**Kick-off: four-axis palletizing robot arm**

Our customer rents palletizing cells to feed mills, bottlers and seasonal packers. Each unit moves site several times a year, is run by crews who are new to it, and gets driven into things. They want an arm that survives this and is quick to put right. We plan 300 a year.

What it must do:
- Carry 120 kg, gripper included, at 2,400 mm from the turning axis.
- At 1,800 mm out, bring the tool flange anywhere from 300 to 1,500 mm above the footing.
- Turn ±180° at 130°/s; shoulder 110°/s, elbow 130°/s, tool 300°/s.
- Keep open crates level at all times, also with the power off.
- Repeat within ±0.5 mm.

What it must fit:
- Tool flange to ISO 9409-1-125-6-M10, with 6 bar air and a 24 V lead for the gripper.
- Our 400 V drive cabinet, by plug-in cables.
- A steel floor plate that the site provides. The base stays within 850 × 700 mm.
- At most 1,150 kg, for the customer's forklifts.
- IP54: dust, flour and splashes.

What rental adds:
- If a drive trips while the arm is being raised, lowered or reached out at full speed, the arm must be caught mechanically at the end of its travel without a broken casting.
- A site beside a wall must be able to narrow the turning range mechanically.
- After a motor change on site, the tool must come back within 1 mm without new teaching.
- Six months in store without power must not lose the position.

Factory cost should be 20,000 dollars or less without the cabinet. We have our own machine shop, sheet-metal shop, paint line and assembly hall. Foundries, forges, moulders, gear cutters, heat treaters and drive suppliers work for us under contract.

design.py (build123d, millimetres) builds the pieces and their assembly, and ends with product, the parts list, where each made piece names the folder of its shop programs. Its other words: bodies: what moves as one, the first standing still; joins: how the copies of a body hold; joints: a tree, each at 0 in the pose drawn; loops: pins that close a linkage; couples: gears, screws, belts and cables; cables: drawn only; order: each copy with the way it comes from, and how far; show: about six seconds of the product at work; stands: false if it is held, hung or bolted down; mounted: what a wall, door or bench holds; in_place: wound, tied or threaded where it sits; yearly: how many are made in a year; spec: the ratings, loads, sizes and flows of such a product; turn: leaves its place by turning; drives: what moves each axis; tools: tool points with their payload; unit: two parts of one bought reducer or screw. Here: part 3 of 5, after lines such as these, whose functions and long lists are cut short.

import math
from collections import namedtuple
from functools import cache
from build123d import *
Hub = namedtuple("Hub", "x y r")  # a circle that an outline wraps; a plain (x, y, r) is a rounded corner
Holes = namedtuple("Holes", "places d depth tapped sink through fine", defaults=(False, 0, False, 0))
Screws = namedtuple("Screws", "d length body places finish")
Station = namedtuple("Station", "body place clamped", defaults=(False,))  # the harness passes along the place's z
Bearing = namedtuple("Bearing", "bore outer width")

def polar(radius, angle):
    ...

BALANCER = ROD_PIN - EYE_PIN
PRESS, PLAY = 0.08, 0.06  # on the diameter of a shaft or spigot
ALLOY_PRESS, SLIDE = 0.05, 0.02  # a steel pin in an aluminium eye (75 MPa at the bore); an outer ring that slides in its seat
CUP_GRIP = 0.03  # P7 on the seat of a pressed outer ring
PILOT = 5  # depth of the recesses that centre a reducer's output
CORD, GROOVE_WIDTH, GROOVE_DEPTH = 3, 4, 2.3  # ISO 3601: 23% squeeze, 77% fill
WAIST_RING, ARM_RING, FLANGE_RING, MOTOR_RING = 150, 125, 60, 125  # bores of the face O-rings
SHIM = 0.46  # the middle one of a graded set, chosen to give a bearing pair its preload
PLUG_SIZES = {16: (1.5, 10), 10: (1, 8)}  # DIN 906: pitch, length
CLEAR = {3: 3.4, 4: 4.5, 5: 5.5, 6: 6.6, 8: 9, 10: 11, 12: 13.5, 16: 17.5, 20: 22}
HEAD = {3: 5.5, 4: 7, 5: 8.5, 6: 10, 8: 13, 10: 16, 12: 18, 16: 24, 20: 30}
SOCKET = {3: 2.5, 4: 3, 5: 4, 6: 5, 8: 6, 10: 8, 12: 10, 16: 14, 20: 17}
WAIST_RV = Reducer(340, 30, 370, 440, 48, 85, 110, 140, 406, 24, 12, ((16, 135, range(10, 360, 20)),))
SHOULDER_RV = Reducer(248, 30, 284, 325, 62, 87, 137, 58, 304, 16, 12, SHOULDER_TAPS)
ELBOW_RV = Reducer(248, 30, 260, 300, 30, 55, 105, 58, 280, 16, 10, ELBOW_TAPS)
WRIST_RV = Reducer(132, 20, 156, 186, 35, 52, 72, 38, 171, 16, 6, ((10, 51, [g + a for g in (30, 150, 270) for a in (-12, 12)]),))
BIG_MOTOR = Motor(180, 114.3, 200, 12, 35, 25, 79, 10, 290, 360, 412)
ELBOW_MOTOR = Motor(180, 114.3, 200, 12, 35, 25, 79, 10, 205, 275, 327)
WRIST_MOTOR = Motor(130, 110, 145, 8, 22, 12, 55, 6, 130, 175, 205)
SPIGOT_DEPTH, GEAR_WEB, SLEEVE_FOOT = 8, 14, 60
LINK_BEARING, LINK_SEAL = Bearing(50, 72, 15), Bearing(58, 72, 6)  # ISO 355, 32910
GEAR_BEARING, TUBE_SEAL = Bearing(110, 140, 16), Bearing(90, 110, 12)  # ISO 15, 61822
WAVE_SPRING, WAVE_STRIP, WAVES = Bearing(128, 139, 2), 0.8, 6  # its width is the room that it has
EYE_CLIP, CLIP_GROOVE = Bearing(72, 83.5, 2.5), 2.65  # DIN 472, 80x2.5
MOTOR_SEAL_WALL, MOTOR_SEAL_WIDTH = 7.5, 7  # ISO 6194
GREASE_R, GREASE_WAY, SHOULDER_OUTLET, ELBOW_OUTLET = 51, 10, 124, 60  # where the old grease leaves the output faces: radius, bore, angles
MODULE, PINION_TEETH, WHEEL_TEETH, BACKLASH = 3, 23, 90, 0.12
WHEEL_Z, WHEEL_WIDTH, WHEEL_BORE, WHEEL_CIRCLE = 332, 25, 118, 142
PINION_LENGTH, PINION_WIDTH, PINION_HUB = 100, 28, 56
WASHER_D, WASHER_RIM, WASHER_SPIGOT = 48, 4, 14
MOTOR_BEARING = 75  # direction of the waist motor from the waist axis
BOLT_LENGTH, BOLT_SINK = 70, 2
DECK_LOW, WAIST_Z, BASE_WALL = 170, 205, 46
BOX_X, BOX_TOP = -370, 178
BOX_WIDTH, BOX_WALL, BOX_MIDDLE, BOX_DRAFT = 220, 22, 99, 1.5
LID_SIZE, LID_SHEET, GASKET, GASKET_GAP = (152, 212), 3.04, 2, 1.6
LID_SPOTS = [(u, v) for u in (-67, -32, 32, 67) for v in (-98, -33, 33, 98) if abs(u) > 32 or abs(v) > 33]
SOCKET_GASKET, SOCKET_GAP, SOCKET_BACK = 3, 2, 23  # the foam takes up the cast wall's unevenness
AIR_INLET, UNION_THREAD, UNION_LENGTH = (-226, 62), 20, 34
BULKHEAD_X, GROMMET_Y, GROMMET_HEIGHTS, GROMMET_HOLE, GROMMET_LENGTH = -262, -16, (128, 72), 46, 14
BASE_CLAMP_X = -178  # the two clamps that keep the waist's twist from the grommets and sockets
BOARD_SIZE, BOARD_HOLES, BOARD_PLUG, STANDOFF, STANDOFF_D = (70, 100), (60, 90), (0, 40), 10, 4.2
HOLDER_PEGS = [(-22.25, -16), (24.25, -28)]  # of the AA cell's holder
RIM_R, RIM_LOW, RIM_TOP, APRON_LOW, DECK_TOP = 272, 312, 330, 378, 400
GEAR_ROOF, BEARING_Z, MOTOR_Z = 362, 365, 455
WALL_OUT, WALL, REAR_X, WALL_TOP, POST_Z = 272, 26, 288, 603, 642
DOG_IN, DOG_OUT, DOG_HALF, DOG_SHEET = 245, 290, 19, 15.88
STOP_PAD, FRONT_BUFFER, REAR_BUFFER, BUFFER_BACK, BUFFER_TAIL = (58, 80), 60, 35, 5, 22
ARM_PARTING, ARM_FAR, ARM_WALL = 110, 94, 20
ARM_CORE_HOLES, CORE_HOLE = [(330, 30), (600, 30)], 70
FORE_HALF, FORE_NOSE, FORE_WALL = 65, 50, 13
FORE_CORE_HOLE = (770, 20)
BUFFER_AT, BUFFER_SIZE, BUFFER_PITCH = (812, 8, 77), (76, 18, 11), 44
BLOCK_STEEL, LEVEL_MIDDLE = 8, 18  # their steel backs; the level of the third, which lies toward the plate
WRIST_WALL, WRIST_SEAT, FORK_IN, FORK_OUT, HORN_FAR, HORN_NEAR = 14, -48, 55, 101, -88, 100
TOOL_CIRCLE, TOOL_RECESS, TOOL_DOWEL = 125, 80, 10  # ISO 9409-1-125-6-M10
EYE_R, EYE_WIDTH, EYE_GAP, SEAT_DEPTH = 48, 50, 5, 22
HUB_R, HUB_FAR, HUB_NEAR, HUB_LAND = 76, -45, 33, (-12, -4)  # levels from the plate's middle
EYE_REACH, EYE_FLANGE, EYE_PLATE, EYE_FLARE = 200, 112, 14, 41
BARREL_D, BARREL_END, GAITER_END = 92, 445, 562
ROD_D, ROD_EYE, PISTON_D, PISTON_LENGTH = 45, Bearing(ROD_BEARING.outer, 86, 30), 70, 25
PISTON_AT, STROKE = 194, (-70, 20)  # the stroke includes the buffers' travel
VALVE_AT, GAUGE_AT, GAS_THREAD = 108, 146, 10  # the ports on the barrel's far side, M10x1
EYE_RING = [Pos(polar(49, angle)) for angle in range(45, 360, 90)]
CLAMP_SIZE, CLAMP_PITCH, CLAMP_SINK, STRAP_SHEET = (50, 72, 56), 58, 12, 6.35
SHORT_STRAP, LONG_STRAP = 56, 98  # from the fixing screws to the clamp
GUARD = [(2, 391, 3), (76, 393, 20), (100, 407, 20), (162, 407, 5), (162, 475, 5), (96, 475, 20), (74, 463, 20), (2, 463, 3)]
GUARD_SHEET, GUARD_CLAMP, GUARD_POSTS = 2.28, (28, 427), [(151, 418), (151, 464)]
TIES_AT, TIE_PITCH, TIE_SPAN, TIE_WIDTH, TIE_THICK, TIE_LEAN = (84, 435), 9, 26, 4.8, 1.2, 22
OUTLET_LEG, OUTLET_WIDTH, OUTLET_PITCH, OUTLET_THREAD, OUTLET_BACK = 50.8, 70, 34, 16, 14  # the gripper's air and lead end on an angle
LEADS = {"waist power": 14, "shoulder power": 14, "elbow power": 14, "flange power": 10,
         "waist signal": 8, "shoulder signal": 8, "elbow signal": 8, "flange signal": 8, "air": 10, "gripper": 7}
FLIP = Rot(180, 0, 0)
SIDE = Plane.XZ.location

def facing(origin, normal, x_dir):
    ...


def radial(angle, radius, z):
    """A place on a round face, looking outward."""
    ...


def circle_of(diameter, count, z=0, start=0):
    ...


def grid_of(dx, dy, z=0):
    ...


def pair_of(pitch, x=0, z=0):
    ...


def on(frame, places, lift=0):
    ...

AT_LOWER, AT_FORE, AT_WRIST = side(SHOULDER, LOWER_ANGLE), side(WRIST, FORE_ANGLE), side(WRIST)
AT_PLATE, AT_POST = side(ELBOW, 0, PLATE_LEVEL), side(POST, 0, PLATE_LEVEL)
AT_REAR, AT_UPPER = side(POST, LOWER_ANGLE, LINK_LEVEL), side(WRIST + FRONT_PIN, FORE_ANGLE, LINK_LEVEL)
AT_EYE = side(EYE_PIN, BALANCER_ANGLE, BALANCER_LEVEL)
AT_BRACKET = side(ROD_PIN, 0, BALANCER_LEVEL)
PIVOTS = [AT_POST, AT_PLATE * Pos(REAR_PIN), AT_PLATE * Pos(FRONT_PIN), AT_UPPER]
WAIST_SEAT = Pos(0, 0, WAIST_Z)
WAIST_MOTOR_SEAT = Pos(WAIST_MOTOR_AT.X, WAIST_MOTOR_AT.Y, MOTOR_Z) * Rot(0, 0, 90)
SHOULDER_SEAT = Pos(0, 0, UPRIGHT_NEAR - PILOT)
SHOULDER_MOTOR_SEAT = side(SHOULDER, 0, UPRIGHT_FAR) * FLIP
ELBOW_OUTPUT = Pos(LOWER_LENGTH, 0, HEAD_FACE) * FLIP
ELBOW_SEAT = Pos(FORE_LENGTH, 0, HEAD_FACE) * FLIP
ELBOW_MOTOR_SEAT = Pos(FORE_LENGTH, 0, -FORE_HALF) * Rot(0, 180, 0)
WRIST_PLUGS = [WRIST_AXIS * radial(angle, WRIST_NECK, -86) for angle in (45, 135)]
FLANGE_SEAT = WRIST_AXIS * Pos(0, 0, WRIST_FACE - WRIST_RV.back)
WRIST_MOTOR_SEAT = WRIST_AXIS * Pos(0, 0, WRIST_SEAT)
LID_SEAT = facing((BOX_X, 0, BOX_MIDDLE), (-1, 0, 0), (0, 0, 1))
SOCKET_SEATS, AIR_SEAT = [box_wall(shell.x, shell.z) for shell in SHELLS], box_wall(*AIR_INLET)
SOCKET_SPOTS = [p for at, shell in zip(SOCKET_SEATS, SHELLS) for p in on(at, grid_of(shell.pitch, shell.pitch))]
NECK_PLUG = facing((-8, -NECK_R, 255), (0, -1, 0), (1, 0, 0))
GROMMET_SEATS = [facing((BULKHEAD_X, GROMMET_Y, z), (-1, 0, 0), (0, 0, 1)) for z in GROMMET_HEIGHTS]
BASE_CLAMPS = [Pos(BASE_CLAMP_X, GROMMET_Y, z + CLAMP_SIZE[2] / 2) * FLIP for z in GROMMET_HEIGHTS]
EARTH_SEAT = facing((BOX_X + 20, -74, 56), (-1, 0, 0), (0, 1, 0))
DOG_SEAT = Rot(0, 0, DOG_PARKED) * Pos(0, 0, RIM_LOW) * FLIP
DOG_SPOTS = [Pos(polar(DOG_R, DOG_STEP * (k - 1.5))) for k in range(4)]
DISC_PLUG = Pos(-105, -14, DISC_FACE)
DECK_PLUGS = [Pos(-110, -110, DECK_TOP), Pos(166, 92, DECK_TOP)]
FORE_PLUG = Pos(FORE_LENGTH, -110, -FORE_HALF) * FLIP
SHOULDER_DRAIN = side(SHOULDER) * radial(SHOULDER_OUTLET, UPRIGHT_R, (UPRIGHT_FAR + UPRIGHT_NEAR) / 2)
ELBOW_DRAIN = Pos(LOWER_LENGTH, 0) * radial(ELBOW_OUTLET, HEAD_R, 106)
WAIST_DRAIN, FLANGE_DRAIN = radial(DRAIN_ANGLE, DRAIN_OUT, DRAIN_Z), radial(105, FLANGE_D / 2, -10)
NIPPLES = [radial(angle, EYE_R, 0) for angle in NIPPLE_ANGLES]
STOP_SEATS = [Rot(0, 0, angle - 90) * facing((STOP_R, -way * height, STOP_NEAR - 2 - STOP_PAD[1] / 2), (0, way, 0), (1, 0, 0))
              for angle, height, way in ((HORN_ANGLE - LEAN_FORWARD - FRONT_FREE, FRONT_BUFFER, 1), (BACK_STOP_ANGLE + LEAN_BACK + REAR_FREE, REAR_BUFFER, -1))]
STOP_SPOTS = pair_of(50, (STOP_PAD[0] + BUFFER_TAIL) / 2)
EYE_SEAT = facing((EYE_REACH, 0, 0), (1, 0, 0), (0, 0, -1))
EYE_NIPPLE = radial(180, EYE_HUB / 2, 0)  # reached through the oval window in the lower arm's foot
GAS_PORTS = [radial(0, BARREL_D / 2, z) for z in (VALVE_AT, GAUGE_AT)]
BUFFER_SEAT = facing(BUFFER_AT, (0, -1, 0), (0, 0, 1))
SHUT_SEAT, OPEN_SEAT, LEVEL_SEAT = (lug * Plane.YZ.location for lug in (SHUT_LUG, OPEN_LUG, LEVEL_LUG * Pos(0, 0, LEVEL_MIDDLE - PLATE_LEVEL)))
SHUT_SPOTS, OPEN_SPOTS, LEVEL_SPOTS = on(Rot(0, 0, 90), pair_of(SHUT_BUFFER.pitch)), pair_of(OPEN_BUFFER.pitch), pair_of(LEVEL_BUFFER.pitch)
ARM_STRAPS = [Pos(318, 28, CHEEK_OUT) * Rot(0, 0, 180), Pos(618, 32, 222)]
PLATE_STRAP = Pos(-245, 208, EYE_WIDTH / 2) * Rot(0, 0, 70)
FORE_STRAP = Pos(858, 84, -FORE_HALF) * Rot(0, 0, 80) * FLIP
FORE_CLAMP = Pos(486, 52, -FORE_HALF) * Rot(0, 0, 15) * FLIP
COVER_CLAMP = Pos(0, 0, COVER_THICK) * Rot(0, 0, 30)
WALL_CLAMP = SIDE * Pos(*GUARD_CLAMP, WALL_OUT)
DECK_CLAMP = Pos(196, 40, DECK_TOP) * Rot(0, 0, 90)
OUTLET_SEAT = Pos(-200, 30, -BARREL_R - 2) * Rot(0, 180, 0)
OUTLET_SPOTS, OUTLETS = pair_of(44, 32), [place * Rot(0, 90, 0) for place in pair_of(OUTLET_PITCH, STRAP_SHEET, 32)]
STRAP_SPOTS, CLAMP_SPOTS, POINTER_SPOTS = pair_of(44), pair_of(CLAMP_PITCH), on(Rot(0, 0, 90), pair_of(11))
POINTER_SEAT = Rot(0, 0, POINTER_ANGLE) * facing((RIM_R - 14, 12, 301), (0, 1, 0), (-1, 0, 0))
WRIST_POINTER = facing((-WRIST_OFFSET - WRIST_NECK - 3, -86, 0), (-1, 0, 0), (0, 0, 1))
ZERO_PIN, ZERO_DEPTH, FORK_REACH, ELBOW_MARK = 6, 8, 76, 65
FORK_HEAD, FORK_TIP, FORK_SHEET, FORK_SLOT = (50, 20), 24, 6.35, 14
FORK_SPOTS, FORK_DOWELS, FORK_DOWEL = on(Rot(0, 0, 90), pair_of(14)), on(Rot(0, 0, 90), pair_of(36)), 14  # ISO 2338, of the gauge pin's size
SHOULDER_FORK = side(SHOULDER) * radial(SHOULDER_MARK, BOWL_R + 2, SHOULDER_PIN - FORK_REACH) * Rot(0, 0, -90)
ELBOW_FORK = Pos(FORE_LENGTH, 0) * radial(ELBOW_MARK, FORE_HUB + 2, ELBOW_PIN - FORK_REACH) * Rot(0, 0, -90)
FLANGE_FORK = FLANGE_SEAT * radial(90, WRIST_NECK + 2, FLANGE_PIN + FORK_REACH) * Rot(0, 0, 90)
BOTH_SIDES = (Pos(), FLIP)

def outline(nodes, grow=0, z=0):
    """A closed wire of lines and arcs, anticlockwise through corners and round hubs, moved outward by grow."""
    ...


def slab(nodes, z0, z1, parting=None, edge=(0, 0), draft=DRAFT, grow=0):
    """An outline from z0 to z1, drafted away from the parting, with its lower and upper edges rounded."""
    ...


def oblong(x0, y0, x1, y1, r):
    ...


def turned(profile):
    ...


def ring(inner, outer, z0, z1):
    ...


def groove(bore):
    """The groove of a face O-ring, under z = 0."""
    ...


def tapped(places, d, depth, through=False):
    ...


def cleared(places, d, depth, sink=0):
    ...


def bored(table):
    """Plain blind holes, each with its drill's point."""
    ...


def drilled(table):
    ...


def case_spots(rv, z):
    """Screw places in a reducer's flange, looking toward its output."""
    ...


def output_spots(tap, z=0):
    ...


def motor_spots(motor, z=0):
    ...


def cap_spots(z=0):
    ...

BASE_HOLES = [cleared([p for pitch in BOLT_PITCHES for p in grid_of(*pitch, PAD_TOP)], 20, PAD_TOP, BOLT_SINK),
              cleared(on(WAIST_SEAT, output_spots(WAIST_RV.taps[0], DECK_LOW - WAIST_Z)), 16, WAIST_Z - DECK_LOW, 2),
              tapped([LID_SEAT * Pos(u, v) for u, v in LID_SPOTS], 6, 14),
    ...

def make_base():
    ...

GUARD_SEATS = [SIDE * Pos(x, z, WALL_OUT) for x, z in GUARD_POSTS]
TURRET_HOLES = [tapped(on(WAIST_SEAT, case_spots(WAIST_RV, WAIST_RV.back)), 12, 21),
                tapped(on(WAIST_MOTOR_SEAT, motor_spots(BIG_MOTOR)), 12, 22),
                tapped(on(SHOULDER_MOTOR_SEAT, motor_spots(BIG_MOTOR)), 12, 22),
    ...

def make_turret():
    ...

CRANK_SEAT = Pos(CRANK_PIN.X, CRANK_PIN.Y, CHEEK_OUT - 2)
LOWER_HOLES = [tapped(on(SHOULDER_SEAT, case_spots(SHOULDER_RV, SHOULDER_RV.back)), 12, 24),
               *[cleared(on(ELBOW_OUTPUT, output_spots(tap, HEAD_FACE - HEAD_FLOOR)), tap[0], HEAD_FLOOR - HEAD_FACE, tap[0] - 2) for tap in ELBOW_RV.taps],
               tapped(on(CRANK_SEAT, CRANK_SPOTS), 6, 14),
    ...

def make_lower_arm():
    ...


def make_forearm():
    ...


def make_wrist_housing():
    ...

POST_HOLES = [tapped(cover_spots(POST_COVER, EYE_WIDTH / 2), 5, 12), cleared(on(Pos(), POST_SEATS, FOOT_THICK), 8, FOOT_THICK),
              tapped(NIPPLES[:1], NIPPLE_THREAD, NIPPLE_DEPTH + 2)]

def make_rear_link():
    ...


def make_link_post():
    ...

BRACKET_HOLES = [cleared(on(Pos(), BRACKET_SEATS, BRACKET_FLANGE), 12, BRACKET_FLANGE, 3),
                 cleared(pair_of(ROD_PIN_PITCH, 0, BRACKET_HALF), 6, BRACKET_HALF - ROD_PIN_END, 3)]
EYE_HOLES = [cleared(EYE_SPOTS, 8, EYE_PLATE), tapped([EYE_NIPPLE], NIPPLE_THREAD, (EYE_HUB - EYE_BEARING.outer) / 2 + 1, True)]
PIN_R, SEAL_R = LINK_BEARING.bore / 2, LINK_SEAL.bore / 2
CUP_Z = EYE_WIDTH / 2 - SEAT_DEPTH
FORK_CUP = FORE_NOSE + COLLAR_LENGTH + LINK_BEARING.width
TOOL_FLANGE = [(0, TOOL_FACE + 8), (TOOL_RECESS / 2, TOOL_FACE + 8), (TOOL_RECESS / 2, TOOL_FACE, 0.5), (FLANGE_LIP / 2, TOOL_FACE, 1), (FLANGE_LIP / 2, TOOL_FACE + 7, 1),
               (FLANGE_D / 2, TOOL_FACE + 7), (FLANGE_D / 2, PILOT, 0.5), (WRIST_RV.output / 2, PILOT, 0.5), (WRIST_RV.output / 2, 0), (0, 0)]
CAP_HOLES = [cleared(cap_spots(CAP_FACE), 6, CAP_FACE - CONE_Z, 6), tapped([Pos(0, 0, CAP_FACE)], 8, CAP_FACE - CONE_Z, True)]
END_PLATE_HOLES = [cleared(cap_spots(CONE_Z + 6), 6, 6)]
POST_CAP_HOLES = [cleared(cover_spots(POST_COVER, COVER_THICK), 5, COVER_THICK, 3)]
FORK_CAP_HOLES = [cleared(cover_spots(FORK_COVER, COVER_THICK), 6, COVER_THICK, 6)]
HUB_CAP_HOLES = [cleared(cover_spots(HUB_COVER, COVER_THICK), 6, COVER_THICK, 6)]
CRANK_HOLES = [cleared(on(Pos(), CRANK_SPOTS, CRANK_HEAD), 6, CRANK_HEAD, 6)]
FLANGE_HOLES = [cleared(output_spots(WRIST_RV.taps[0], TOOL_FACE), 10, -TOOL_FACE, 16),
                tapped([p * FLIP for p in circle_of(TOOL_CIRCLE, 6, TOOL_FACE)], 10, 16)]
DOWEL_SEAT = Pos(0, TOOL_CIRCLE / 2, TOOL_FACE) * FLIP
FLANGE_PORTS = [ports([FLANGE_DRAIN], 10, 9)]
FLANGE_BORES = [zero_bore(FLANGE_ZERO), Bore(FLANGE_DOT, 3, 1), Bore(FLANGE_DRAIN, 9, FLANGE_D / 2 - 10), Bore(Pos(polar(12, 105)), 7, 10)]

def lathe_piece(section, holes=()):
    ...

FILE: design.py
def make_tool_flange():
    with BuildPart() as flange:
        add(lathe_piece(TOOL_FLANGE, FLANGE_HOLES + FLANGE_PORTS))
        add([groove(FLANGE_RING), *bored(FLANGE_BORES)], mode=Mode.SUBTRACT)
        add(DOWEL_SEAT * turned([(0, -15), (TOOL_DOWEL / 2 - 0.1, -13.2), (TOOL_DOWEL / 2 - 0.1, -12), (TOOL_DOWEL / 2, -12), (TOOL_DOWEL / 2, 1), (0, 1)]), mode=Mode.SUBTRACT)
    return flange.part


# ---- Waist gears
def tip_radius(teeth):
    return MODULE * (teeth + 2) / 2


WHEEL = [(WHEEL_BORE / 2, 0, 1), (tip_radius(WHEEL_TEETH), 0), (tip_radius(WHEEL_TEETH), WHEEL_WIDTH), (WHEEL_BORE / 2, WHEEL_WIDTH, 1)]
WHEEL_HOLES = [cleared(circle_of(WHEEL_CIRCLE, 6, WHEEL_WIDTH), 8, WHEEL_WIDTH, 10)]
PINION = [(BIG_MOTOR.shaft / 2, 0, 0.5), (tip_radius(PINION_TEETH), 0), (tip_radius(PINION_TEETH), PINION_WIDTH), (PINION_HUB / 2, PINION_WIDTH),
          (PINION_HUB / 2, PINION_LENGTH, 1), (BIG_MOTOR.shaft / 2, PINION_LENGTH, 0.5)]
KEY_RISE = 3  # DIN 6885


def gear_face(teeth):
    """Involute teeth of 20 degrees, the first one on +X."""
    pitch = MODULE * teeth / 2
    base, root, tip = pitch * math.cos(math.radians(20)), pitch - 1.25 * MODULE, tip_radius(teeth)

    def half_angle(r):
        involute = [math.tan(a) - a for a in (math.radians(20), math.acos(min(base / r, 1)))]
        return math.degrees((math.pi * MODULE / 2 - BACKLASH) / (2 * pitch) + involute[0] - involute[1])

    start, step = max(base, root), 360 / teeth
    radii = [start + (tip - start) * k / 5 for k in range(6)]
    edges = []
    for middle in (k * step for k in range(teeth)):
        for way in (-1, 1):
            edges.append(Edge.make_spline([polar(r, middle + way * half_angle(r)) for r in radii]))
            if root < base:
                edges.append(Edge.make_line(*(polar(r, middle + way * half_angle(r)) for r in (root, base))))
        edges.append(Edge.make_three_point_arc(*(polar(tip, middle + f * half_angle(tip)) for f in (-1, 0, 1))))
        edges.append(Edge.make_three_point_arc(*(polar(root, middle + a) for a in (half_angle(root), step / 2, step - half_angle(root)))))
    return Face(Wire.combine(edges, 1e-6)[0])


def keyway(motor, z0, z1):
    return Solid.make_box(motor.shaft / 2 + KEY_RISE + 0.3, motor.key, z1 - z0, Plane((0, -motor.key / 2, z0)))


def toothed(section, teeth, width, cuts):
    with BuildPart() as gear:
        add(turned(section))
        add(ring(MODULE * (teeth - 4), MODULE * (teeth + 4), 0, width), mode=Mode.SUBTRACT)
        with BuildSketch():
            add(gear_face(teeth))
            Circle(MODULE * (teeth - 4) / 2, mode=Mode.SUBTRACT)
        extrude(amount=width)
        add(cuts, mode=Mode.SUBTRACT)
    return gear.part


def make_centre_gear():
    return toothed(WHEEL, WHEEL_TEETH, WHEEL_WIDTH, drilled(WHEEL_HOLES))


def make_waist_pinion():
    return toothed(PINION, PINION_TEETH, PINION_WIDTH, keyway(BIG_MOTOR, 0, PINION_LENGTH))


# ---- Flat pieces
def flat_piece(nodes, thickness, holes):
    """A sheet with round holes, given as (places, diameter)."""
    with BuildPart() as piece:
        with BuildSketch():
            add(Face(outline(nodes)))
            for places, diameter in holes:
                with Locations(*places):
                    Circle(diameter / 2, mode=Mode.SUBTRACT)
        extrude(amount=thickness)
    return piece.part


def centred(size, r):
    return oblong(-size[0] / 2, -size[1] / 2, size[0] / 2, size[1] / 2, r)


def strap_piece(reach):
    half = CLAMP_SIZE[1] / 2 + 2
    return flat_piece(oblong(-14, -half, reach + CLAMP_SIZE[0] / 2 + 3, half, 4), STRAP_SHEET, [(STRAP_SPOTS, CLEAR[6]), (pair_of(CLAMP_PITCH, reach), 6)])


def make_clamp_plate():
    return strap_piece(SHORT_STRAP)


def make_clamp_bracket():
    return strap_piece(LONG_STRAP)


def make_cable_guard():
    with BuildPart() as guard:
        add(flat_piece(GUARD, GUARD_SHEET, [([*GUARD_POSTS, *on(Pos(*GUARD_CLAMP), CLAMP_SPOTS)], CLEAR[6])]))
        with BuildSketch():
            with Locations(*on(Pos(*TIES_AT), pair_of(TIE_SPAN + TIE_THICK))):
                SlotOverall(TIE_PITCH + TIE_WIDTH + 6, 4)
        extrude(amount=GUARD_SHEET, mode=Mode.SUBTRACT)
    return guard.part


def make_box_lid():
    return flat_piece(centred(LID_SIZE, 4), LID_SHEET, [(LID_SPOTS, CLEAR[6]), (grid_of(*BOARD_HOLES), STANDOFF_D)])


def make_lid_gasket():
    with BuildPart() as gasket:
        add(flat_piece(centred(LID_SIZE, 4), GASKET, [(LID_SPOTS, CLEAR[6])]))
        with BuildSketch():
            RectangleRounded(2 * (BOX_TOP - BOX_WALL - BOX_MIDDLE), BOX_WIDTH - 2 * BOX_WALL, 6)
        extrude(amount=GASKET, mode=Mode.SUBTRACT)
    return gasket.part


def make_zero_pointer():
    return flat_piece(oblong(-12, -33, 12, 10, 3), LID_SHEET, [(POINTER_SPOTS, CLEAR[4])])


def fork_blank():
    (x, y), tip = (size / 2 for size in FORK_HEAD), -FORK_REACH - 6
    return flat_piece([(-FORK_TIP / 2, tip, 3), (FORK_TIP / 2, tip, 3), (x, -y, 20), (x, y, 3), (-x, y, 3), (-x, -y, 20)], FORK_SHEET, [(FORK_SPOTS, CLEAR[5])])


def make_zero_fork():
    with BuildPart() as fork:
        add(fork_blank())
        with BuildSketch():
            with Locations((0, -FORK_REACH - 6)):
                RectangleRounded(ZERO_PIN, 2 * FORK_SLOT, 2.5)
            with Locations(*FORK_DOWELS):
                Circle(ZERO_PIN / 2)
        extrude(amount=FORK_SHEET, mode=Mode.SUBTRACT)
    return fork.part


def make_stop_dog():
    with BuildPart() as dog:
        with BuildSketch() as plan:
            Circle(DOG_OUT)
            Circle(DOG_IN, mode=Mode.SUBTRACT)
            Polygon((0, 0), polar(2 * DOG_OUT, -DOG_HALF), polar(2 * DOG_OUT, DOG_HALF), align=None, mode=Mode.INTERSECT)
            fillet([corner for corner in plan.vertices() if abs(corner.Y) > 1], 4)
            with Locations(*DOG_SPOTS):
                Circle(CLEAR[10] / 2, mode=Mode.SUBTRACT)
        extrude(amount=DOG_SHEET)
    return dog.part


def make_pivot_shim():
    return flat_piece([Hub(0, 0, PIN_R - 1)], SHIM, [(cap_spots(), CLEAR[6])])


def make_wrist_shim():
    return flat_piece([Hub(0, 0, LINK_BEARING.outer / 2 - 0.4)], SHIM, [([Pos()], LINK_BEARING.outer - 8)])


def make_backup_board():
    return flat_piece(centred(BOARD_SIZE, 3), 1.6, [(grid_of(*BOARD_HOLES), 3.2), (HOLDER_PEGS, 2.6)])


OUTLET_HOLES = [cleared(on(Pos(), OUTLET_SPOTS, STRAP_SHEET), 6, STRAP_SHEET),
                *(Holes([place], d, STRAP_SHEET, tapped=True, through=True, fine=1.5) for place, d in zip(OUTLETS, (OUTLET_THREAD, UNION_THREAD)))]


def make_outlet_bracket():
    with BuildPart() as bracket:
        with BuildSketch(Plane.XZ):
            Rectangle(OUTLET_LEG, STRAP_SHEET, align=Align.MIN)
            Rectangle(STRAP_SHEET, OUTLET_LEG, align=Align.MIN)
        extrude(amount=OUTLET_WIDTH / 2, both=True)
        add(drilled(OUTLET_HOLES), mode=Mode.SUBTRACT)
    return bracket.part


def reducer_inside(rv):
    """Radii of the main bearings, their width, and where the seal and the two bearings begin."""
    bore, width, seal = round(0.34 * rv.case), round(0.15 * rv.length), rv.face + 1
    return bore, bore + round(0.09 * rv.case), width, seal, (seal + 8, rv.length - 6 - width)


def reducer_case(rv):
    bore, outer, width, seal, (first, second) = reducer_inside(rv)
    r, mouth, notch = (rv.case - PLAY) / 2, rv.output / 2 + 1, rv.back + 6
    section = [(mouth, PILOT + 2), (r, PILOT + 2), (r, rv.front), (rv.flange / 2, rv.front, 1), (rv.flange / 2, rv.back, 1), (r, rv.back),
               (r, notch), (r - GROOVE_DEPTH, notch), (r - GROOVE_DEPTH, notch + GROOVE_WIDTH), (r, notch + GROOVE_WIDTH),
               (r, rv.length - 2, 1), (outer, rv.length - 2), (outer, second),
               (outer - 4, second), (outer - 4, first + width), (outer, first + width), (outer, seal), (mouth, seal)]
    return lathe_piece(section, [cleared(case_spots(rv, rv.front), rv.screw, rv.back - rv.front)])


def reducer_carrier(rv, outlet=None):
    """The grease passes between them to the central bore, or to an outlet in the output face"""
    bore, outer, width, seal, (first, second) = reducer_inside(rv)
    r, hollow = (rv.output - PLAY) / 2, (rv.bore + SLIDE) / 2
    step = [(hollow, SLEEVE_FOOT), (hollow - 6, SLEEVE_FOOT), (hollow - 6, 0)] if rv is WAIST_RV else [(hollow, 0)]
    section = [(r, 0, 0.5), (r, rv.face), (bore + 4, rv.face), (bore + 4, first), (bore, first), (bore, second + width), (bore + 4, second + width),
               (bore + 4, rv.length), (hollow, rv.length), *step]
    with BuildPart() as carrier:
        add(turned(section))
        add([p * ring(0, tap[0], 4 - rv.face, 1) for tap in rv.taps for p in output_spots(tap)], mode=Mode.SUBTRACT)
        if outlet:
            discs = (first + second + width) / 2
            add([radial(outlet, 0, discs) * ring(0, GREASE_WAY + 2, 0, outer), Pos(polar(GREASE_R, outlet)) * ring(0, GREASE_WAY, 0, discs)], mode=Mode.SUBTRACT)
    return carrier.part


def main_bearings(rv):
    bore, outer, width, _, starts = reducer_inside(rv)
    bearing = ring(2 * bore + 0.04, 2 * outer, 0, width)
    return [Pos(0, 0, z) * bearing for z in starts]


def output_seal(rv):
    bore, outer, _, seal, _ = reducer_inside(rv)
    return Pos(0, 0, seal) * lip_seal(Bearing(2 * bore + 8, 2 * outer, 7))


def pilot_ring(rv):
    return Pos(0, 0, rv.back + 8) * o_ring(rv.case - 5)


def o_ring(bore, cord=CORD):
    return Solid.make_torus((bore + cord) / 2, cord / 2)


def input_gear(rv, motor, length):
    """The reducer's own input gear, ordered bored and keyed for its motor, in the motor's frame."""
    hub, end = rv.bore / 2 - 1, motor.reach + GEAR_WEB
    with BuildPart() as gear:
        add(turned([(motor.shaft / 2, -motor.shoulder, 0.5), (hub, -motor.shoulder, 1), (hub, -end, 2), (14, -end), (14, -length, 1), (7.5, -length), (7.5, -end),
                    (4.5, -end), (4.5, -motor.reach - 1), (motor.shaft / 2, -motor.reach - 1)]))
        add(keyway(motor, -motor.reach - 1, 0), mode=Mode.SUBTRACT)
    return gear.part

def waist_sleeve():
    """The waist reducer's hollow sun gear, with a flange for the centre gear."""
    r, foot, top = GEAR_BEARING.bore / 2, WAIST_Z + SLEEVE_FOOT, BEARING_Z + GEAR_BEARING.width
    hub, sun, flange = (WHEEL_BORE - PLAY) / 2, WAIST_RV.bore / 2 - 1, WHEEL_Z - 13
    shoulder = foot + GEAR_BEARING.width
    return lathe_piece([(48, foot), (r, foot, 1), (r, shoulder), (hub, shoulder), (hub, shoulder + 4), (sun, shoulder + 4), (sun, flange), (81, flange), (81, WHEEL_Z),
                        (hub, WHEEL_Z), (hub, BEARING_Z, 0.5), (r, BEARING_Z), (r, top, 1), (48, top)],
                       [tapped(circle_of(WHEEL_CIRCLE, 6, WHEEL_Z), 8, 12, True)])


# ---- Bought: servo motors, with the flange face on z = 0 and the shaft toward -z
def motor_radii(motor):
    """Radii of the journal, the bearings, the stator, the brake and the encoder."""
    return (motor.shaft + 5) / 2, *(round(f * motor.square) for f in (0.22, 0.42, 0.3, 0.2))


def motor_plugs(motor):
    """The mouths of the power and the encoder plug, which look toward the flange."""
    return [Pos(motor.square / 2 + 24, v * 16, 0.75 * motor.body - 30) * FLIP for v in (-1, 1)]


def motor_housing(motor):
    journal, bearing, stator, brake, encoder = motor_radii(motor)
    s, flange = motor.square, motor.square / 10
    with BuildPart() as housing:
        with BuildSketch():
            RectangleRounded(s, s, 0.12 * s)
        extrude(amount=flange)
        for across, z0, z1 in ((s - 12, flange, motor.body - 10), (s - 8, motor.body - 10, motor.body), (0.72 * s, motor.body, motor.brake), (0.49 * s, motor.brake, motor.length)):
            with BuildSketch(Plane.XY.offset(z0)):
                RegularPolygon(across / 2, 8, major_radius=False, rotation=22.5)
            extrude(amount=z1 - z0)
            chamfer(housing.edges().group_by(Axis.Z)[-1], 4)
        add(turned([(0, -5), ((motor.spigot - PLAY) / 2, -5, 0.5), ((motor.spigot - PLAY) / 2, 0), (0, 0)]))
        with Locations((s / 2 + 14, 0, 0.75 * motor.body)):
            Box(50, 0.36 * s + 14, 28)
        add([place * ring(0, 26, -20, 0) for place in motor_plugs(motor)])
        add(ring(0, 2 * (journal + MOTOR_SEAL_WALL), -6, MOTOR_SEAL_WIDTH - 5), mode=Mode.SUBTRACT)
        add(turned([(0, -6), (journal + 0.5, -6), (journal + 0.5, 4), (bearing, 4), (bearing, 26), (stator, 26), (stator, motor.body - 26), (bearing, motor.body - 26),
                    (bearing, motor.body - 4), (journal + 6, motor.body - 4), (journal + 6, motor.body), (brake, motor.body), (brake, motor.brake - 6), (8, motor.brake - 6),
                    (8, motor.brake), (encoder, motor.brake), (encoder, motor.length - 5), (0, motor.length - 5)]), mode=Mode.SUBTRACT)
        add(drilled([cleared(motor_spots(motor, flange), motor.screw, flange)]), mode=Mode.SUBTRACT)
    return housing.part


def motor_stator(motor):
    _, bore, r, _, _ = motor_radii(motor)
    low, high = 44, motor.body - 44
    return turned([(bore + 1, low), (bore + 4, low), (bore + 4, low - 15, 4), (r - 5, low - 15, 4), (r - 5, low), (r, low),
                   (r, high), (r - 5, high), (r - 5, high + 15, 4), (bore + 4, high + 15, 4), (bore + 4, high), (bore + 1, high)])


def motor_rotor(motor):
    journal, magnets, *_ = motor_radii(motor)
    shaft, rear = motor.shaft / 2 - 0.01, motor.body - 22
    with BuildPart() as rotor:
        add(turned([(0, 20 - motor.reach), (4, 20 - motor.reach), (4, -motor.reach), (shaft, -motor.reach, 1), (shaft, -motor.shoulder), (journal, -motor.shoulder),
                    (journal, 22), (journal + 4, 22), (journal + 4, 44), (magnets, 44), (magnets, rear - 22), (journal + 4, rear - 22), (journal + 4, rear),
                    (journal, rear), (journal, motor.brake - 10), (6, motor.brake - 10), (6, motor.length - 10), (0, motor.length - 10)]))
        with BuildSketch(Plane.YZ.offset(shaft - 3)):
            with Locations((0, -(motor.reach + motor.shoulder) / 2)):
                SlotOverall(motor.reach - motor.shoulder - 8, motor.key - 0.02, rotation=90)
        extrude(amount=3 + KEY_RISE)
    return rotor.part


def motor_bearings(motor):
    journal, outer, *_ = motor_radii(motor)
    bearing = ring(2 * journal + 0.04, 2 * outer, 0, 18)
    return [Pos(0, 0, z) * bearing for z in (4, motor.body - 22)]


def motor_seal(motor):
    """The shaft's oil seal, with its lip toward the gear case."""
    journal = motor_radii(motor)[0]
    return Pos(0, 0, MOTOR_SEAL_WIDTH - 5) * FLIP * lip_seal(Bearing(2 * journal, 2 * (journal + MOTOR_SEAL_WALL), MOTOR_SEAL_WIDTH))


def motor_brake(motor):
    journal, _, _, r, _ = motor_radii(motor)
    return ring(2 * journal + 1, 2 * r - 4, motor.body, motor.brake - 12)


def motor_encoder(motor):
    return ring(13, 2 * motor_radii(motor)[4] - 6, motor.brake, motor.length - 9)


# ---- Bought: the nitrogen cylinder, along z from its flange
def cylinder_barrel():
    end, r = BARREL_END - EYE_REACH, BARREL_D / 2
    with BuildPart() as barrel:
        add(turned([(0, -4), (20 - PLAY / 2, -4, 0.5), (20 - PLAY / 2, 0), (EYE_FLANGE / 2, 0), (EYE_FLANGE / 2, 18, 1), (r, 18), (r, end, 2), (ROD_D / 2 + 0.03, end),
                    (ROD_D / 2 + 0.03, PISTON_AT + STROKE[1]), (PISTON_D / 2, PISTON_AT + STROKE[1]), (PISTON_D / 2, 20), (0, 20)]))
        add([port * ring(0, GAS_THREAD, -r / 2, 1) for port in GAS_PORTS], mode=Mode.SUBTRACT)
        add([p * ring(0, 8, -1, 16) for p in EYE_RING], mode=Mode.SUBTRACT)
    return barrel.part


def cylinder_rod():
    """The piston only guides: it is pierced, and the gas bears on the rod's section."""
    pin = BALANCER.length - EYE_REACH
    neck, low = pin - ROD_EYE.outer / 2, PISTON_AT - PISTON_LENGTH
    with BuildPart() as rod:
        add(turned([(0, low), ((PISTON_D - PLAY) / 2, low), ((PISTON_D - PLAY) / 2, PISTON_AT), (ROD_D / 2, PISTON_AT), (ROD_D / 2, neck - 10),
                    (ROD_EYE.width / 2 - 1, neck + 4), (0, neck + 4)]))
        add([place * ring(0, 6, low, PISTON_AT) for place in circle_of((PISTON_D + ROD_D) / 2, 4)], mode=Mode.SUBTRACT)
        with Locations(Pos(0, 0, pin) * Rot(0, 90, 0)):
            Cylinder(ROD_EYE.outer / 2, ROD_EYE.width)
            Cylinder((ROD_EYE.bore - CUP_GRIP) / 2, ROD_EYE.width, mode=Mode.SUBTRACT)
    return rod.part


def spherical_ring(bearing, ball, outer_width=0):
    """The inner ring of a self-aligning bearing or, given its width, the outer one."""
    half = (outer_width or bearing.width) / 2
    with BuildPart() as race:
        add(ring(bearing.bore, bearing.outer, -half, half))
        Sphere(ball / 2 + (0.03 if outer_width else 0), mode=Mode.SUBTRACT if outer_width else Mode.INTERSECT)
        chamfer(race.edges().filter_by(GeomType.CIRCLE).group_by(SortBy.RADIUS)[-1 if outer_width else 0], 0.6)
    return race.part


def pressure_gauge():
    with BuildPart() as gauge:
        add(screwed_fitting(GAS_THREAD, PLUG_SIZES[GAS_THREAD][1], 14, 5, 12, 2, 0))
        add(turned([(0, 6), (12.5, 6, 1), (12.5, 18), (11, 18), (11, 17), (0, 17)]))
    return gauge.part


def gaiter():
    start, end, r = BARREL_END - EYE_REACH, GAITER_END - EYE_REACH, BARREL_D / 2
    folds = [(r - 3 - 0.7 * k - 6 * (k % 2), start + 8 + 6 * k) for k in range(17)]
    inside = [(r, start - 22), (r, start + 1), *folds, (ROD_D / 2 + 0.1, end - 8), (ROD_D / 2 + 0.1, end)]
    return turned([*inside, *((x + 2, z) for x, z in reversed(inside))])


# ---- Bought: small parts
@cache
def socket_screw(d, length):
    with BuildPart() as screw:
        add(turned([(0, -length), (d / 2, -length, 0.5), (d / 2, 0), (HEAD[d] / 2, 0), (HEAD[d] / 2, d, d / 10), (0, d)]))
        with BuildSketch(Plane.XY.offset(d)):
            RegularPolygon(SOCKET[d] / 2, 6, major_radius=False)
        extrude(amount=-0.55 * d, mode=Mode.SUBTRACT)
    return screw.part


def screw_plug(d):
    """DIN 906; the taper of its thread, in which it seals, is left off"""
    length = PLUG_SIZES[d][1]
    with BuildPart() as plug:
        add(turned([(0, -length), (d / 2, -length, 0.5), (d / 2, 0, 0.5), (0, 0)]))
        with BuildSketch():
            RegularPolygon(d / 4, 6, major_radius=False)
        extrude(amount=-length / 2, mode=Mode.SUBTRACT)
    return plug.part


def blanking_cap():
    r = CORE_HOLE / 2
    return turned([(0, 0), (r - 3, 0), (r - 3, -12), (r + 0.4, -12, 1.5), (r + 0.4, 0), (r + 4, 0), (r + 4, 2.5, 1), (0, 2.5)])


def raceway(bearing):
    wall = (bearing.outer - bearing.bore) / 2
    return (bearing.outer / 2 - 0.45 * wall, 0), (bearing.outer / 2 - 0.18 * wall, 0.8 * bearing.width)


@cache
def bearing_cup(bearing):
    small, large = raceway(bearing)
    return turned([small, (bearing.outer / 2, 0, 0.6), (bearing.outer / 2, large[1]), large])


@cache
def bearing_cone(bearing):
    small, large = ((r - 0.02, z) for r, z in raceway(bearing))
    return turned([(bearing.bore / 2, 0), small, large, (small[0], bearing.width), (bearing.bore / 2, bearing.width, 0.6)])


def ball_ring(bearing, outer):
    r, w = (bearing.bore + bearing.outer) / 4 + 0.03 * outer, bearing.width
    back = (bearing.outer if outer else bearing.bore) / 2
    return turned([(back, 0, 0.6), (r, 0), (r, 0.3 * w), (r + 3, w / 2), (r, 0.7 * w), (r, w), (back, w, 0.6)])


@cache
def lip_seal(seal):
    """As moulded: the lip stands 1 inside its track, and the rubber rim has the oversize of ISO 6194."""
    lip, r, w = seal.bore / 2 - 1, seal.outer / 2 + 0.15, seal.width
    return turned([(lip + 1.2, 0), (r, 0), (r, w), (r - 1.5, w), (r - 1.5, 1.5), (lip + 3, 1.5), (lip + 3, w - 1), (lip, w - 1), (lip, w - 3)])


@cache
def hose_clamp(bore):
    length, width, height = CLAMP_SIZE
    with BuildPart() as clamp:
        Box(length, width, height, align=(Align.CENTER, Align.CENTER, Align.MIN))
        fillet(clamp.edges().filter_by(Axis.Z), 6)
        with Locations(Pos(0, 0, height / 2) * Rot(0, 90, 0)):
            Cylinder(bore / 2, length, mode=Mode.SUBTRACT)
        add(drilled([cleared(on(Pos(), CLAMP_SPOTS, height), 6, height, CLAMP_SINK)]), mode=Mode.SUBTRACT)
    return clamp.part


def lead_holes(leads, z0, z1):
    return [Pos(spot) * ring(0, LEADS[name], z0, z1) for name, spot in leads.items()]


def clamp_insert(diameter, leads):
    """Slit rubber with a bore for each lead, as the clamp's halves squeeze it; free, it is 2 larger."""
    with BuildPart() as insert:
        add(ring(0, diameter, 0, CLAMP_SIZE[0]))
        add(lead_holes(leads, 0, CLAMP_SIZE[0]), mode=Mode.SUBTRACT)
    return insert.part


def cable_tie():
    """A ring through the guard's two slots and round the harness. Its head, behind the guard, is left off"""
    half, back = TIE_SPAN / 2, -GUARD_SHEET / math.cos(math.radians(TIE_LEAN))
    loop = [(back, -half, 1), (4, -half, 3), Hub(34, -6, 22), (back, half, 1)]
    band = Face(outline(loop, TIE_THICK), [outline(loop)])
    with BuildPart() as tie:
        add(Solid.extrude(Pos(-TIE_WIDTH / 2, 0) * Rot(0, 90 + TIE_LEAN, 0) * band, (TIE_WIDTH, 0, 0)))
    return tie.part


def panel_socket(shell):
    r = shell.bore / 2
    with BuildPart() as socket:
        add(slab(centred((shell.flange, shell.flange), 5), 0, 3, draft=0))
        add(turned([(0, -SOCKET_BACK), (r - 0.9, -SOCKET_BACK), (r - 0.9, 0), (r + 0.7, 0), (r + 0.7, 24), (r - 2.5, 24), (r - 2.5, 8), (0, 8)]))
        add(drilled([cleared(grid_of(shell.pitch, shell.pitch, 3), 4, 3)]), mode=Mode.SUBTRACT)
    return socket.part


def socket_gasket(shell):
    return flat_piece(centred((shell.flange, shell.flange), 5), SOCKET_GASKET, [([Pos()], shell.bore), (grid_of(shell.pitch, shell.pitch), CLEAR[4])])


def screwed_fitting(thread, length, flats, height, nose, nose_length, bore):
    """A threaded shank under a hexagon, with a nose above it."""
    with BuildPart() as fitting:
        with BuildSketch():
            RegularPolygon(flats / 2, 6, major_radius=False)
        extrude(amount=height)
        add(turned([(0, -length), (thread / 2, -length, 0.5), (thread / 2, 0), (nose / 2, height), (nose / 2, height + nose_length, 0.5), (0, height + nose_length)]))
        if bore:
            Hole(bore / 2)
    return fitting.part


def grommet(hole, length, bores):
    r = hole / 2 + 0.5
    with BuildPart() as rubber:
        add(turned([(0, -length), (r, -length, 1.5), (r, 0), (r + 2, 0), (r + 2, 3, 1), (0, 3)]))
        add(bores, mode=Mode.SUBTRACT)
    return rubber.part


def lead_grommet(leads):
    return grommet(GROMMET_HOLE, GROMMET_LENGTH, [FLIP * hole for hole in lead_holes(leads, -3, GROMMET_LENGTH)])


def wave_spring():
    """Drawn 0.2 into the ring that it presses on."""
    rise, steps = WAVE_SPRING.width + 0.2 - WAVE_STRIP, 4 * WAVES

    def strip(angle):
        z = rise * (1 - math.cos(math.radians(WAVES * angle))) / 2 - 0.2
        corners = ((WAVE_SPRING.bore, z), (WAVE_SPRING.outer, z), (WAVE_SPRING.outer, z + WAVE_STRIP), (WAVE_SPRING.bore, z + WAVE_STRIP))
        return Wire.make_polygon([polar(d / 2, angle) + Vector(0, 0, level) for d, level in corners])

    with BuildPart() as spring:
        add([Solid.make_loft([strip(start + 180 * k / steps) for k in range(steps + 1)], ruled=True) for start in (0, 180)])
    return spring.part


def earth_lug():
    with BuildPart() as lug:
        add(flat_piece([Hub(0, 0, 5.5), Hub(14, 0, 3)], 1, [([Pos()], 6.4)]))
        with Locations(Pos(16, 0, 3.2) * Rot(0, 90, 0)):
            Cylinder(3, 8)
    return lug.part


def blind_standoff():
    """The head and groove that lock it in the sheet are left off"""
    return turned([(0, 0), (STANDOFF_D / 2, 0), (STANDOFF_D / 2, STANDOFF), (1.5, STANDOFF), (1.5, STANDOFF - 6), (0, STANDOFF - 6)])


def rail_buffer():
    length, width, height = BUFFER_SIZE
    with BuildPart() as buffer:
        add(slab(centred((width, length), 3), 0, height, edge=(0, 2), draft=0))
        add(drilled([cleared(pair_of(BUFFER_PITCH, 0, height), 5, height, 7)]), mode=Mode.SUBTRACT)
    return buffer.part


def stop_buffer(height):
    """A polyurethane block, bonded to a steel back whose tail takes the screws."""
    x, y = (size / 2 for size in STOP_PAD)
    with BuildPart() as buffer:
        add(flat_piece(oblong(-x, -y, x + BUFFER_TAIL, y, 5), BUFFER_BACK, [(STOP_SPOTS, CLEAR[8])]))
        add(slab(centred(STOP_PAD, 5), BUFFER_BACK, height, edge=(0, 3), draft=0))
    return buffer.part


def block_buffer(size, spots):
    """A polyurethane block, bonded to a steel back; the screws pass through it and bear on the back."""
    with BuildPart() as buffer:
        add(slab(centred(size, 5), 0, size.height, edge=(0, 3), draft=0))
        add(drilled([cleared(on(Pos(), spots, size.height), 8, size.height, size.height - BLOCK_STEEL)]), mode=Mode.SUBTRACT)
    return buffer.part


def circlip():
    """As it sits in its groove; its taper and the holes for the pliers are left off"""
    with BuildPart() as clip:
        add(ring(EYE_CLIP.bore, EYE_CLIP.outer, 0, EYE_CLIP.width))
        with Locations((EYE_CLIP.outer / 2, 0)):
            Box(20, 16, 10, mode=Mode.SUBTRACT)
    return clip.part


# ---- Places in the assembly
AT_SHOULDER_RV, AT_ELBOW_RV, AT_WRIST_RV = AT_LOWER * SHOULDER_SEAT, AT_FORE * ELBOW_SEAT, AT_WRIST * FLANGE_SEAT
AT_ELBOW_OUTPUT, AT_CRANK, AT_CYLINDER = AT_LOWER * ELBOW_OUTPUT, AT_LOWER * CRANK_SEAT, AT_EYE * EYE_SEAT
AT_ELBOW_MOTOR, AT_WRIST_MOTOR = AT_FORE * ELBOW_MOTOR_SEAT, AT_WRIST * WRIST_MOTOR_SEAT
BIG_MOTORS = [WAIST_MOTOR_SEAT, SHOULDER_MOTOR_SEAT]
AT_WAIST_ROTOR = Pos(WAIST_MOTOR_SEAT.position) * Rot(0, 0, MOTOR_BEARING)
AT_PINION = AT_WAIST_ROTOR * Pos(0, 0, -BIG_MOTOR.shoulder - PINION_LENGTH)
AT_SLEEVE = Rot(0, 0, MOTOR_BEARING)
GEAR_BEARINGS = [Pos(0, 0, WAIST_Z + SLEEVE_FOOT), Pos(0, 0, BEARING_Z)]
FORK = [AT_WRIST * way for way in BOTH_SIDES]
LINK_BEARINGS = [*(eye_at * way * Pos(0, 0, CUP_Z) for eye_at in PIVOTS for way in BOTH_SIDES), *(cheek * Pos(0, 0, FORK_CUP) * FLIP for cheek in FORK)]
PURGE_SEAT = Pos(0, 0, EYE_WIDTH / 2 - LINK_SEAL.width)  # in an eye with a nipple the lips point outward, and let the old grease out
LINK_SEALS = [*(eye_at * FLIP * PURGE_SEAT for eye_at in PIVOTS), *on(Pos(), FORK, FORK_IN), *(eye_at * PURGE_SEAT for eye_at in PIVOTS[1:])]
LINK_COLLARS = [*on(Pos(), PIVOTS, -EYE_WIDTH / 2 - EYE_GAP), *on(Pos(), FORK, FORE_NOSE)]
HUB_BEARINGS = [AT_PLATE * Pos(0, 0, HUB_LAND[1]), AT_PLATE * Pos(0, 0, HUB_LAND[0]) * FLIP]
SHORT_STRAPS, LONG_STRAPS = on(AT_LOWER, ARM_STRAPS), [AT_PLATE * PLATE_STRAP, AT_FORE * FORE_STRAP]
CLAMPS = [*(s * Pos(SHORT_STRAP, 0, STRAP_SHEET) for s in SHORT_STRAPS), *(s * Pos(LONG_STRAP, 0, STRAP_SHEET) for s in LONG_STRAPS)]
WRIST_CLAMPS = [AT_FORE * FORE_CLAMP, FORK[1] * Pos(0, 0, FORK_OUT) * COVER_CLAMP]
STRAP_BODIES = ["lower arm", "lower arm", "plate", "forearm"]
BASE_INSERTS = [at * FLIP * Pos(0, 0, BASE_CLAMP_X - CLAMP_SIZE[0] / 2 - BULKHEAD_X) for at in GROMMET_SEATS]
AT_OUTLET, AT_STOPS, AT_GAS_PORTS = AT_WRIST * OUTLET_SEAT, on(AT_LOWER, STOP_SEATS), on(AT_CYLINDER, GAS_PORTS)
AT_SHUT, AT_OPEN, AT_LEVEL = AT_LOWER * SHUT_SEAT, AT_LOWER * OPEN_SEAT, AT_PLATE * LEVEL_SEAT
AT_GUARD = SIDE * Pos(0, 0, WALL_OUT + CLAMP_SIZE[2])
AIR_UNIONS, AT_TOOL_SOCKET = [AIR_SEAT, AT_OUTLET * OUTLETS[1]], AT_OUTLET * OUTLETS[0]
CORE_CAPS = [*(AT_LOWER * Pos(x, y, ARM_FAR) * FLIP for x, y in ARM_CORE_HOLES), AT_FORE * Pos(*FORE_CORE_HOLE, -FORE_HALF) * FLIP]
AT_LID = LID_SEAT * Pos(0, 0, GASKET_GAP)
AT_BOARD = AT_LID * Pos(0, 0, LID_SHEET - STANDOFF) * FLIP
POINTERS = [POINTER_SEAT, AT_WRIST * WRIST_POINTER]
ZERO_FORKS = [SHOULDER_FORK, AT_FORE * ELBOW_FORK, AT_WRIST * FLANGE_FORK]
AT_NIPPLES = [eye_at * nipple for eye_at, nipple in zip([*PIVOTS, AT_EYE], [*NIPPLES, EYE_NIPPLE])]
PLUGS = [NECK_PLUG, *DECK_PLUGS, *on(AT_LOWER, [DISC_PLUG, ELBOW_DRAIN]), AT_FORE * FORE_PLUG, SHOULDER_DRAIN, WAIST_DRAIN]
SMALL_PLUGS = [*on(AT_WRIST, WRIST_PLUGS), AT_WRIST_RV * FLANGE_DRAIN]
IN_GROOVE = Pos(0, 0, -GROOVE_DEPTH / 2)
UP, DOWN, NEAR, FAR = [0, 0, 1], [0, 0, -1], [0, -1, 0], [0, 1, 0]


def via(body_name, at, way, frame=Pos()):
    return Station(body_name, frame * Plane(at, z_dir=way).location)


def held(body_name, clamp, way):
    """The two mouths of a clamp."""
    entry, leaving = (via(body_name, (way * end * CLAMP_SIZE[0] / 2, 0, CLAMP_SIZE[2] / 2), (way, 0, 0), clamp) for end in (-1, 1))
    return [entry._replace(clamped=True), leaving]


def route(*stations):
    """Turns each station about its direction so that the bundle lies without twist."""
    laid = [stations[0]]
    for station in stations[1:]:
        across, before, way = laid[-1].place.x_axis.direction, laid[-1].place.z_axis.direction, station.place.z_axis.direction
        across -= (before + way) * (across.dot(way) / (1 + before.dot(way)))
        laid.append(station._replace(place=facing(station.place.position, way, across)))
    return laid


def inserts(stations):
    return [station.place for station in stations if station.clamped]


# The power and the signal leads: their bends in the box, from grommet to socket, and their sag from the base's clamps to the tube
BOX_BENDS = [[via("base", (-306, 5, 125), (-0.63, 0.8, -0.12)), via("base", (-313, 68, 117), (0.45, 0.95, -0.08))],
             [via("base", (-310, 29, 71), (-0.1, 1, 0.05)), via("base", (-263, 96, 96), (0.65, 0.65, 0.4))]]
BOX_ROUTES = [route(Station("base", grommet), *bends, via("base", (0, 0, SOCKET_GAP - SOCKET_BACK), UP, socket))
              for grommet, bends, socket in zip(GROMMET_SEATS, BOX_BENDS, SOCKET_SEATS)]
AIR_BEND = via("base", (-331, 27, 64), (-0.05, -1, 0.25))
BACKUP_BENDS = [via("base", (-313, 29, 99), (0.4, 1, 0)), via("base", (-264, 101, 120), (0.7, 0.7, 0.2))]
BASE_SAGS = [[via("base", (-59, 14, 114), (1, 0, 0.2)), via("base", (-18, 9, 143), (0.55, -0.25, 0.9))],
             [via("base", (-57, 26, 42), (0.95, -0.25, -0.15)), via("base", (22, -1, 136), (-0.25, -0.4, 0.75))]]
# Up the middle of the hollow waist all ten leads lie on one circle, in one sleeve, and twist as one: half a turn takes 8 of their slack
TUBE_ROUTE = route(via("base", (0, 0, DECK_LOW + 30), UP), via("turret", (0, 0, DECK_TOP), UP))
# Over to the two motors on the turret
DECK_ROUTE = route(TUBE_ROUTE[-1], via("turret", (14, 4, 485), (0.45, -0.15, 0.95)), via("turret", (64, -21, 524), (0.8, -0.6, 0.05)),
                   via("turret", (157, -66, 479), (0.75, 0.2, -0.65)), *held("turret", DECK_CLAMP, 1), via("turret", (178, 180, 430), (-0.35, 1, 0)))[1:]
# Out through the side wall, up the lower arm, and over the plate to the forearm.
ARM_ROUTE = route(TUBE_ROUTE[-1], via("turret", (24, -74, 472), (0.5, -1, 0)),
                  via("turret", (80, -166, 432), (0.5, -1, -0.1)), via("turret", (106, -244, 436), NEAR), *held("turret", WALL_CLAMP, -1),
                  via("turret", (-100, -304, 414), (-1, 0, 0)), via("lower arm", (-246, -308, 570), (0.03, 0, 1)), *held("lower arm", CLAMPS[0], -1),
                  via("lower arm", (-58, -282, 1078), (0.45, 0.16, 0.9)), *held("lower arm", CLAMPS[1], 1), via("lower arm", (104, -330, 1407), (0, -0.9, 1)),
                  via("plate", (20, -410, 1540), (-0.6, 0, 0.8)), via("plate", (-50, -310, 1669), (0, 1, 1)), *held("plate", CLAMPS[2], 1),
                  # The arch reaches far out behind the arm, so that it is 1,180 long where the hanging forearm needs 1,090
                  via("plate", (4, -90, 1964), FAR), via("plate", (26, 280, 1970), (0.1, 1, 0)), via("plate", (32, 384, 1866), DOWN),
                  via("forearm", (16, 280, 1762), (-0.16, -1, 0)), via("forearm", (3, 202, 1762), (-0.16, -1, 0)), *held("forearm", CLAMPS[3], -1))[1:]
# Along the back of the forearm and, in a hanging loop, to the wrist. The loop swings out behind the arm, so that it is 680 long:
# with the forearm 110 below level it needs 660
WRIST_ROUTE = route(via("forearm", (750, 76, -104), (-1, 0, 0), AT_FORE), *held("forearm", WRIST_CLAMPS[0], -1),
                    via("forearm", (-480, 160, 1316), (-0.35, 0.8, -0.45)), via("forearm", (-642, 283, 1182), (-1, -0.2, -0.15)),
                    via("wrist", (-749, 185, 1225), (-0.4, -0.85, 0.35)), *held("wrist", WRIST_CLAMPS[1], -1))

YELLOW, BLACK, OXIDE, STEEL, SILVER = "#f2bc12 paint", "#121316 paint", "blackened steel", "steel", "#a9b7cb plastic"
PIVOT_BODIES = ["rear link", "upper link", "wrist"]


def screws(d, length, bodies, frames, places, lift=0, finish=OXIDE):
    """One pattern of screws on each frame, which belongs to the body of the same rank."""
    return Screws(d, length, [body for body in bodies for _ in places], [p for frame in frames for p in on(frame, places, lift)], finish)


def sunk(length, bodies, frames, holes, finish=OXIDE):
    return screws(holes.d, length, bodies, frames, holes.places, -holes.sink, finish)


def case_screws(rv, length, body, frame, finish=OXIDE):
    return screws(rv.screw, length, [body], [frame], case_spots(rv, rv.front), 0, finish)


def motor_screws(motor, length, bodies, frames):
    return screws(motor.screw, length, bodies, frames, motor_spots(motor, motor.square / 10))


# Class 12.9 on the reducers and the dog, 8.8 elsewhere; all but the earth screw are set with medium threadlocker, and the covers with flange sealant.
SCREWS = {
    "Hold-down bolt": sunk(BOLT_LENGTH, ["base"], [Pos()], BASE_HOLES[0], YELLOW),
    "Waist output screw": sunk(55, ["base"], [Pos()], BASE_HOLES[1]),
    "Waist case screw": case_screws(WAIST_RV, 55, "turret", WAIST_SEAT),
    "Centre gear screw": sunk(25, ["centre gear"], [AT_SLEEVE * Pos(0, 0, WHEEL_Z)], WHEEL_HOLES[0]),
    "Pinion screw": screws(8, 65, ["waist rotor"], [AT_PINION], [FLIP], WASHER_RIM),
    "Input gear screw": screws(8, 30, ["shoulder rotor", "elbow rotor", "flange rotor"],
                               [at * Pos(0, 0, -motor.reach) for at, motor in ((SHOULDER_MOTOR_SEAT, BIG_MOTOR), (AT_ELBOW_MOTOR, ELBOW_MOTOR), (AT_WRIST_MOTOR, WRIST_MOTOR))],
                               [FLIP], GEAR_WEB),
    "Main motor screw": motor_screws(BIG_MOTOR, 35, ["turret", "turret"], BIG_MOTORS),

    "Shoulder output screw": sunk(55, ["turret"], [Pos()], TURRET_HOLES[3]),
    "Shoulder inner screw": sunk(55, ["turret"], [Pos()], TURRET_HOLES[4]),
    "Shoulder case screw": case_screws(SHOULDER_RV, 45, "lower arm", AT_SHOULDER_RV),
    "Elbow output screw": sunk(50, ["lower arm"], [AT_LOWER], LOWER_HOLES[1], YELLOW),
    "Elbow inner screw": sunk(45, ["lower arm"], [AT_LOWER], LOWER_HOLES[2], YELLOW),
    "Elbow case screw": case_screws(ELBOW_RV, 55, "forearm", AT_ELBOW_RV),
    "Elbow motor screw": motor_screws(ELBOW_MOTOR, 35, ["forearm"], [AT_ELBOW_MOTOR]),
    "Wrist case screw": case_screws(WRIST_RV, 35, "wrist", AT_WRIST_RV, YELLOW),
    "Wrist motor screw": motor_screws(WRIST_MOTOR, 30, ["wrist"], [AT_WRIST_MOTOR]),
    "Flange screw": sunk(30, ["flange"], [AT_WRIST_RV], FLANGE_HOLES[0]),
    "Cap screw": sunk(25, PIVOT_BODIES, PIVOTS[1:], CAP_HOLES[0], YELLOW),
    "End plate screw": sunk(16, ["rear link"], [AT_POST], END_PLATE_HOLES[0]),
    "Post cover screw": sunk(16, ["turret"], [AT_POST * Pos(0, 0, EYE_WIDTH / 2)], POST_CAP_HOLES[0], YELLOW),
    "Wrist cover screw": sunk(16, ["wrist", "wrist"], on(Pos(), FORK, FORK_OUT), FORK_CAP_HOLES[0], YELLOW),
    "Elbow cover screw": sunk(16, ["plate"], [AT_PLATE * Pos(0, 0, HUB_NEAR)], HUB_CAP_HOLES[0], YELLOW),
    "Post screw": sunk(25, ["turret"], [AT_POST], POST_HOLES[1], YELLOW),
    "Bracket screw": sunk(35, ["turret"], [AT_BRACKET], BRACKET_HOLES[0], YELLOW),
    "Rod pin screw": sunk(20, ["turret"], [AT_BRACKET], BRACKET_HOLES[1], YELLOW),
    "Crank pin screw": sunk(16, ["lower arm"], [AT_CRANK], CRANK_HOLES[0], "zinc steel"),
    "Eye screw": sunk(25, ["cylinder"], [AT_EYE], EYE_HOLES[0], YELLOW),
    "Buffer screw": screws(5, 12, ["forearm"], [AT_FORE * BUFFER_SEAT], pair_of(BUFFER_PITCH), BUFFER_SIZE[2] - 7),
    "Strap screw": screws(6, 16, STRAP_BODIES, SHORT_STRAPS + LONG_STRAPS, STRAP_SPOTS, STRAP_SHEET),
    "Clamp screw": screws(6, 50, STRAP_BODIES, CLAMPS, CLAMP_SPOTS, CLAMP_SIZE[2] - CLAMP_SINK),
    "Forearm clamp screw": screws(6, 55, ["forearm", "wrist"], WRIST_CLAMPS, CLAMP_SPOTS, CLAMP_SIZE[2] - CLAMP_SINK),
    "Guard screw": screws(6, 70, ["turret"], [Pos()], [*on(WALL_CLAMP, CLAMP_SPOTS), *GUARD_SEATS], CLAMP_SIZE[2] + GUARD_SHEET),
    "Deck clamp screw": screws(6, 55, ["turret"], [DECK_CLAMP], CLAMP_SPOTS, CLAMP_SIZE[2] - CLAMP_SINK),
    "Outlet screw": screws(6, 20, ["wrist"], [AT_OUTLET], OUTLET_SPOTS, STRAP_SHEET),
    "Base clamp screw": screws(6, 110, ["base"], BASE_CLAMPS[1:], CLAMP_SPOTS, CLAMP_SIZE[2] - CLAMP_SINK),
    "Stop screw": screws(8, 20, ["lower arm", "lower arm"], AT_STOPS, STOP_SPOTS, BUFFER_BACK),
    "Block screw": screws(8, 20, 4 * ["lower arm"] + 2 * ["plate"], [*on(AT_SHUT, SHUT_SPOTS), *on(AT_OPEN, OPEN_SPOTS), *on(AT_LEVEL, LEVEL_SPOTS)], [Pos()], BLOCK_STEEL),
    "Dog screw": screws(10, 30, ["turret"], [DOG_SEAT], DOG_SPOTS, DOG_SHEET),
    "Pointer screw": screws(4, 10, ["turret", "wrist"], POINTERS, POINTER_SPOTS, LID_SHEET),
    "Fork screw": screws(5, 14, ["turret", "forearm", "wrist"], ZERO_FORKS, FORK_SPOTS, FORK_SHEET),
    "Socket screw": screws(4, 12, ["base"], [Pos()], SOCKET_SPOTS, 3 + SOCKET_GAP),
    "Board screw": screws(3, 6, ["base"], [AT_BOARD], grid_of(*BOARD_HOLES), 1.6),
    "Lid screw": screws(6, 16, ["base"], [Pos()], BASE_HOLES[2].places, GASKET_GAP + LID_SHEET),
    "Earth screw": screws(6, 12, ["base"], [EARTH_SEAT], [Pos()], 1.7, "zinc steel"),
}


def placed(places, *parts):
    return [place * part for place in places for part in parts]


def fitted(name):
    return placed(SCREWS[name].places, socket_screw(SCREWS[name].d, SCREWS[name].length))


if __name__ == "__main__":
    assembly = Compound(children=[
        Pos() * make_base(),  # Base-1
        Pos() * make_turret(),  # Turret-1
        AT_LOWER * make_lower_arm(),  # Lower arm-1
        AT_FORE * make_forearm(),  # Forearm-1
        AT_WRIST * make_wrist_housing(),  # Wrist housing-1
        AT_WRIST_RV * make_tool_flange(),  # Tool flange-1
        AT_POST * make_link_post(),  # Link post-1
        AT_REAR * make_rear_link(),  # Rear link-1
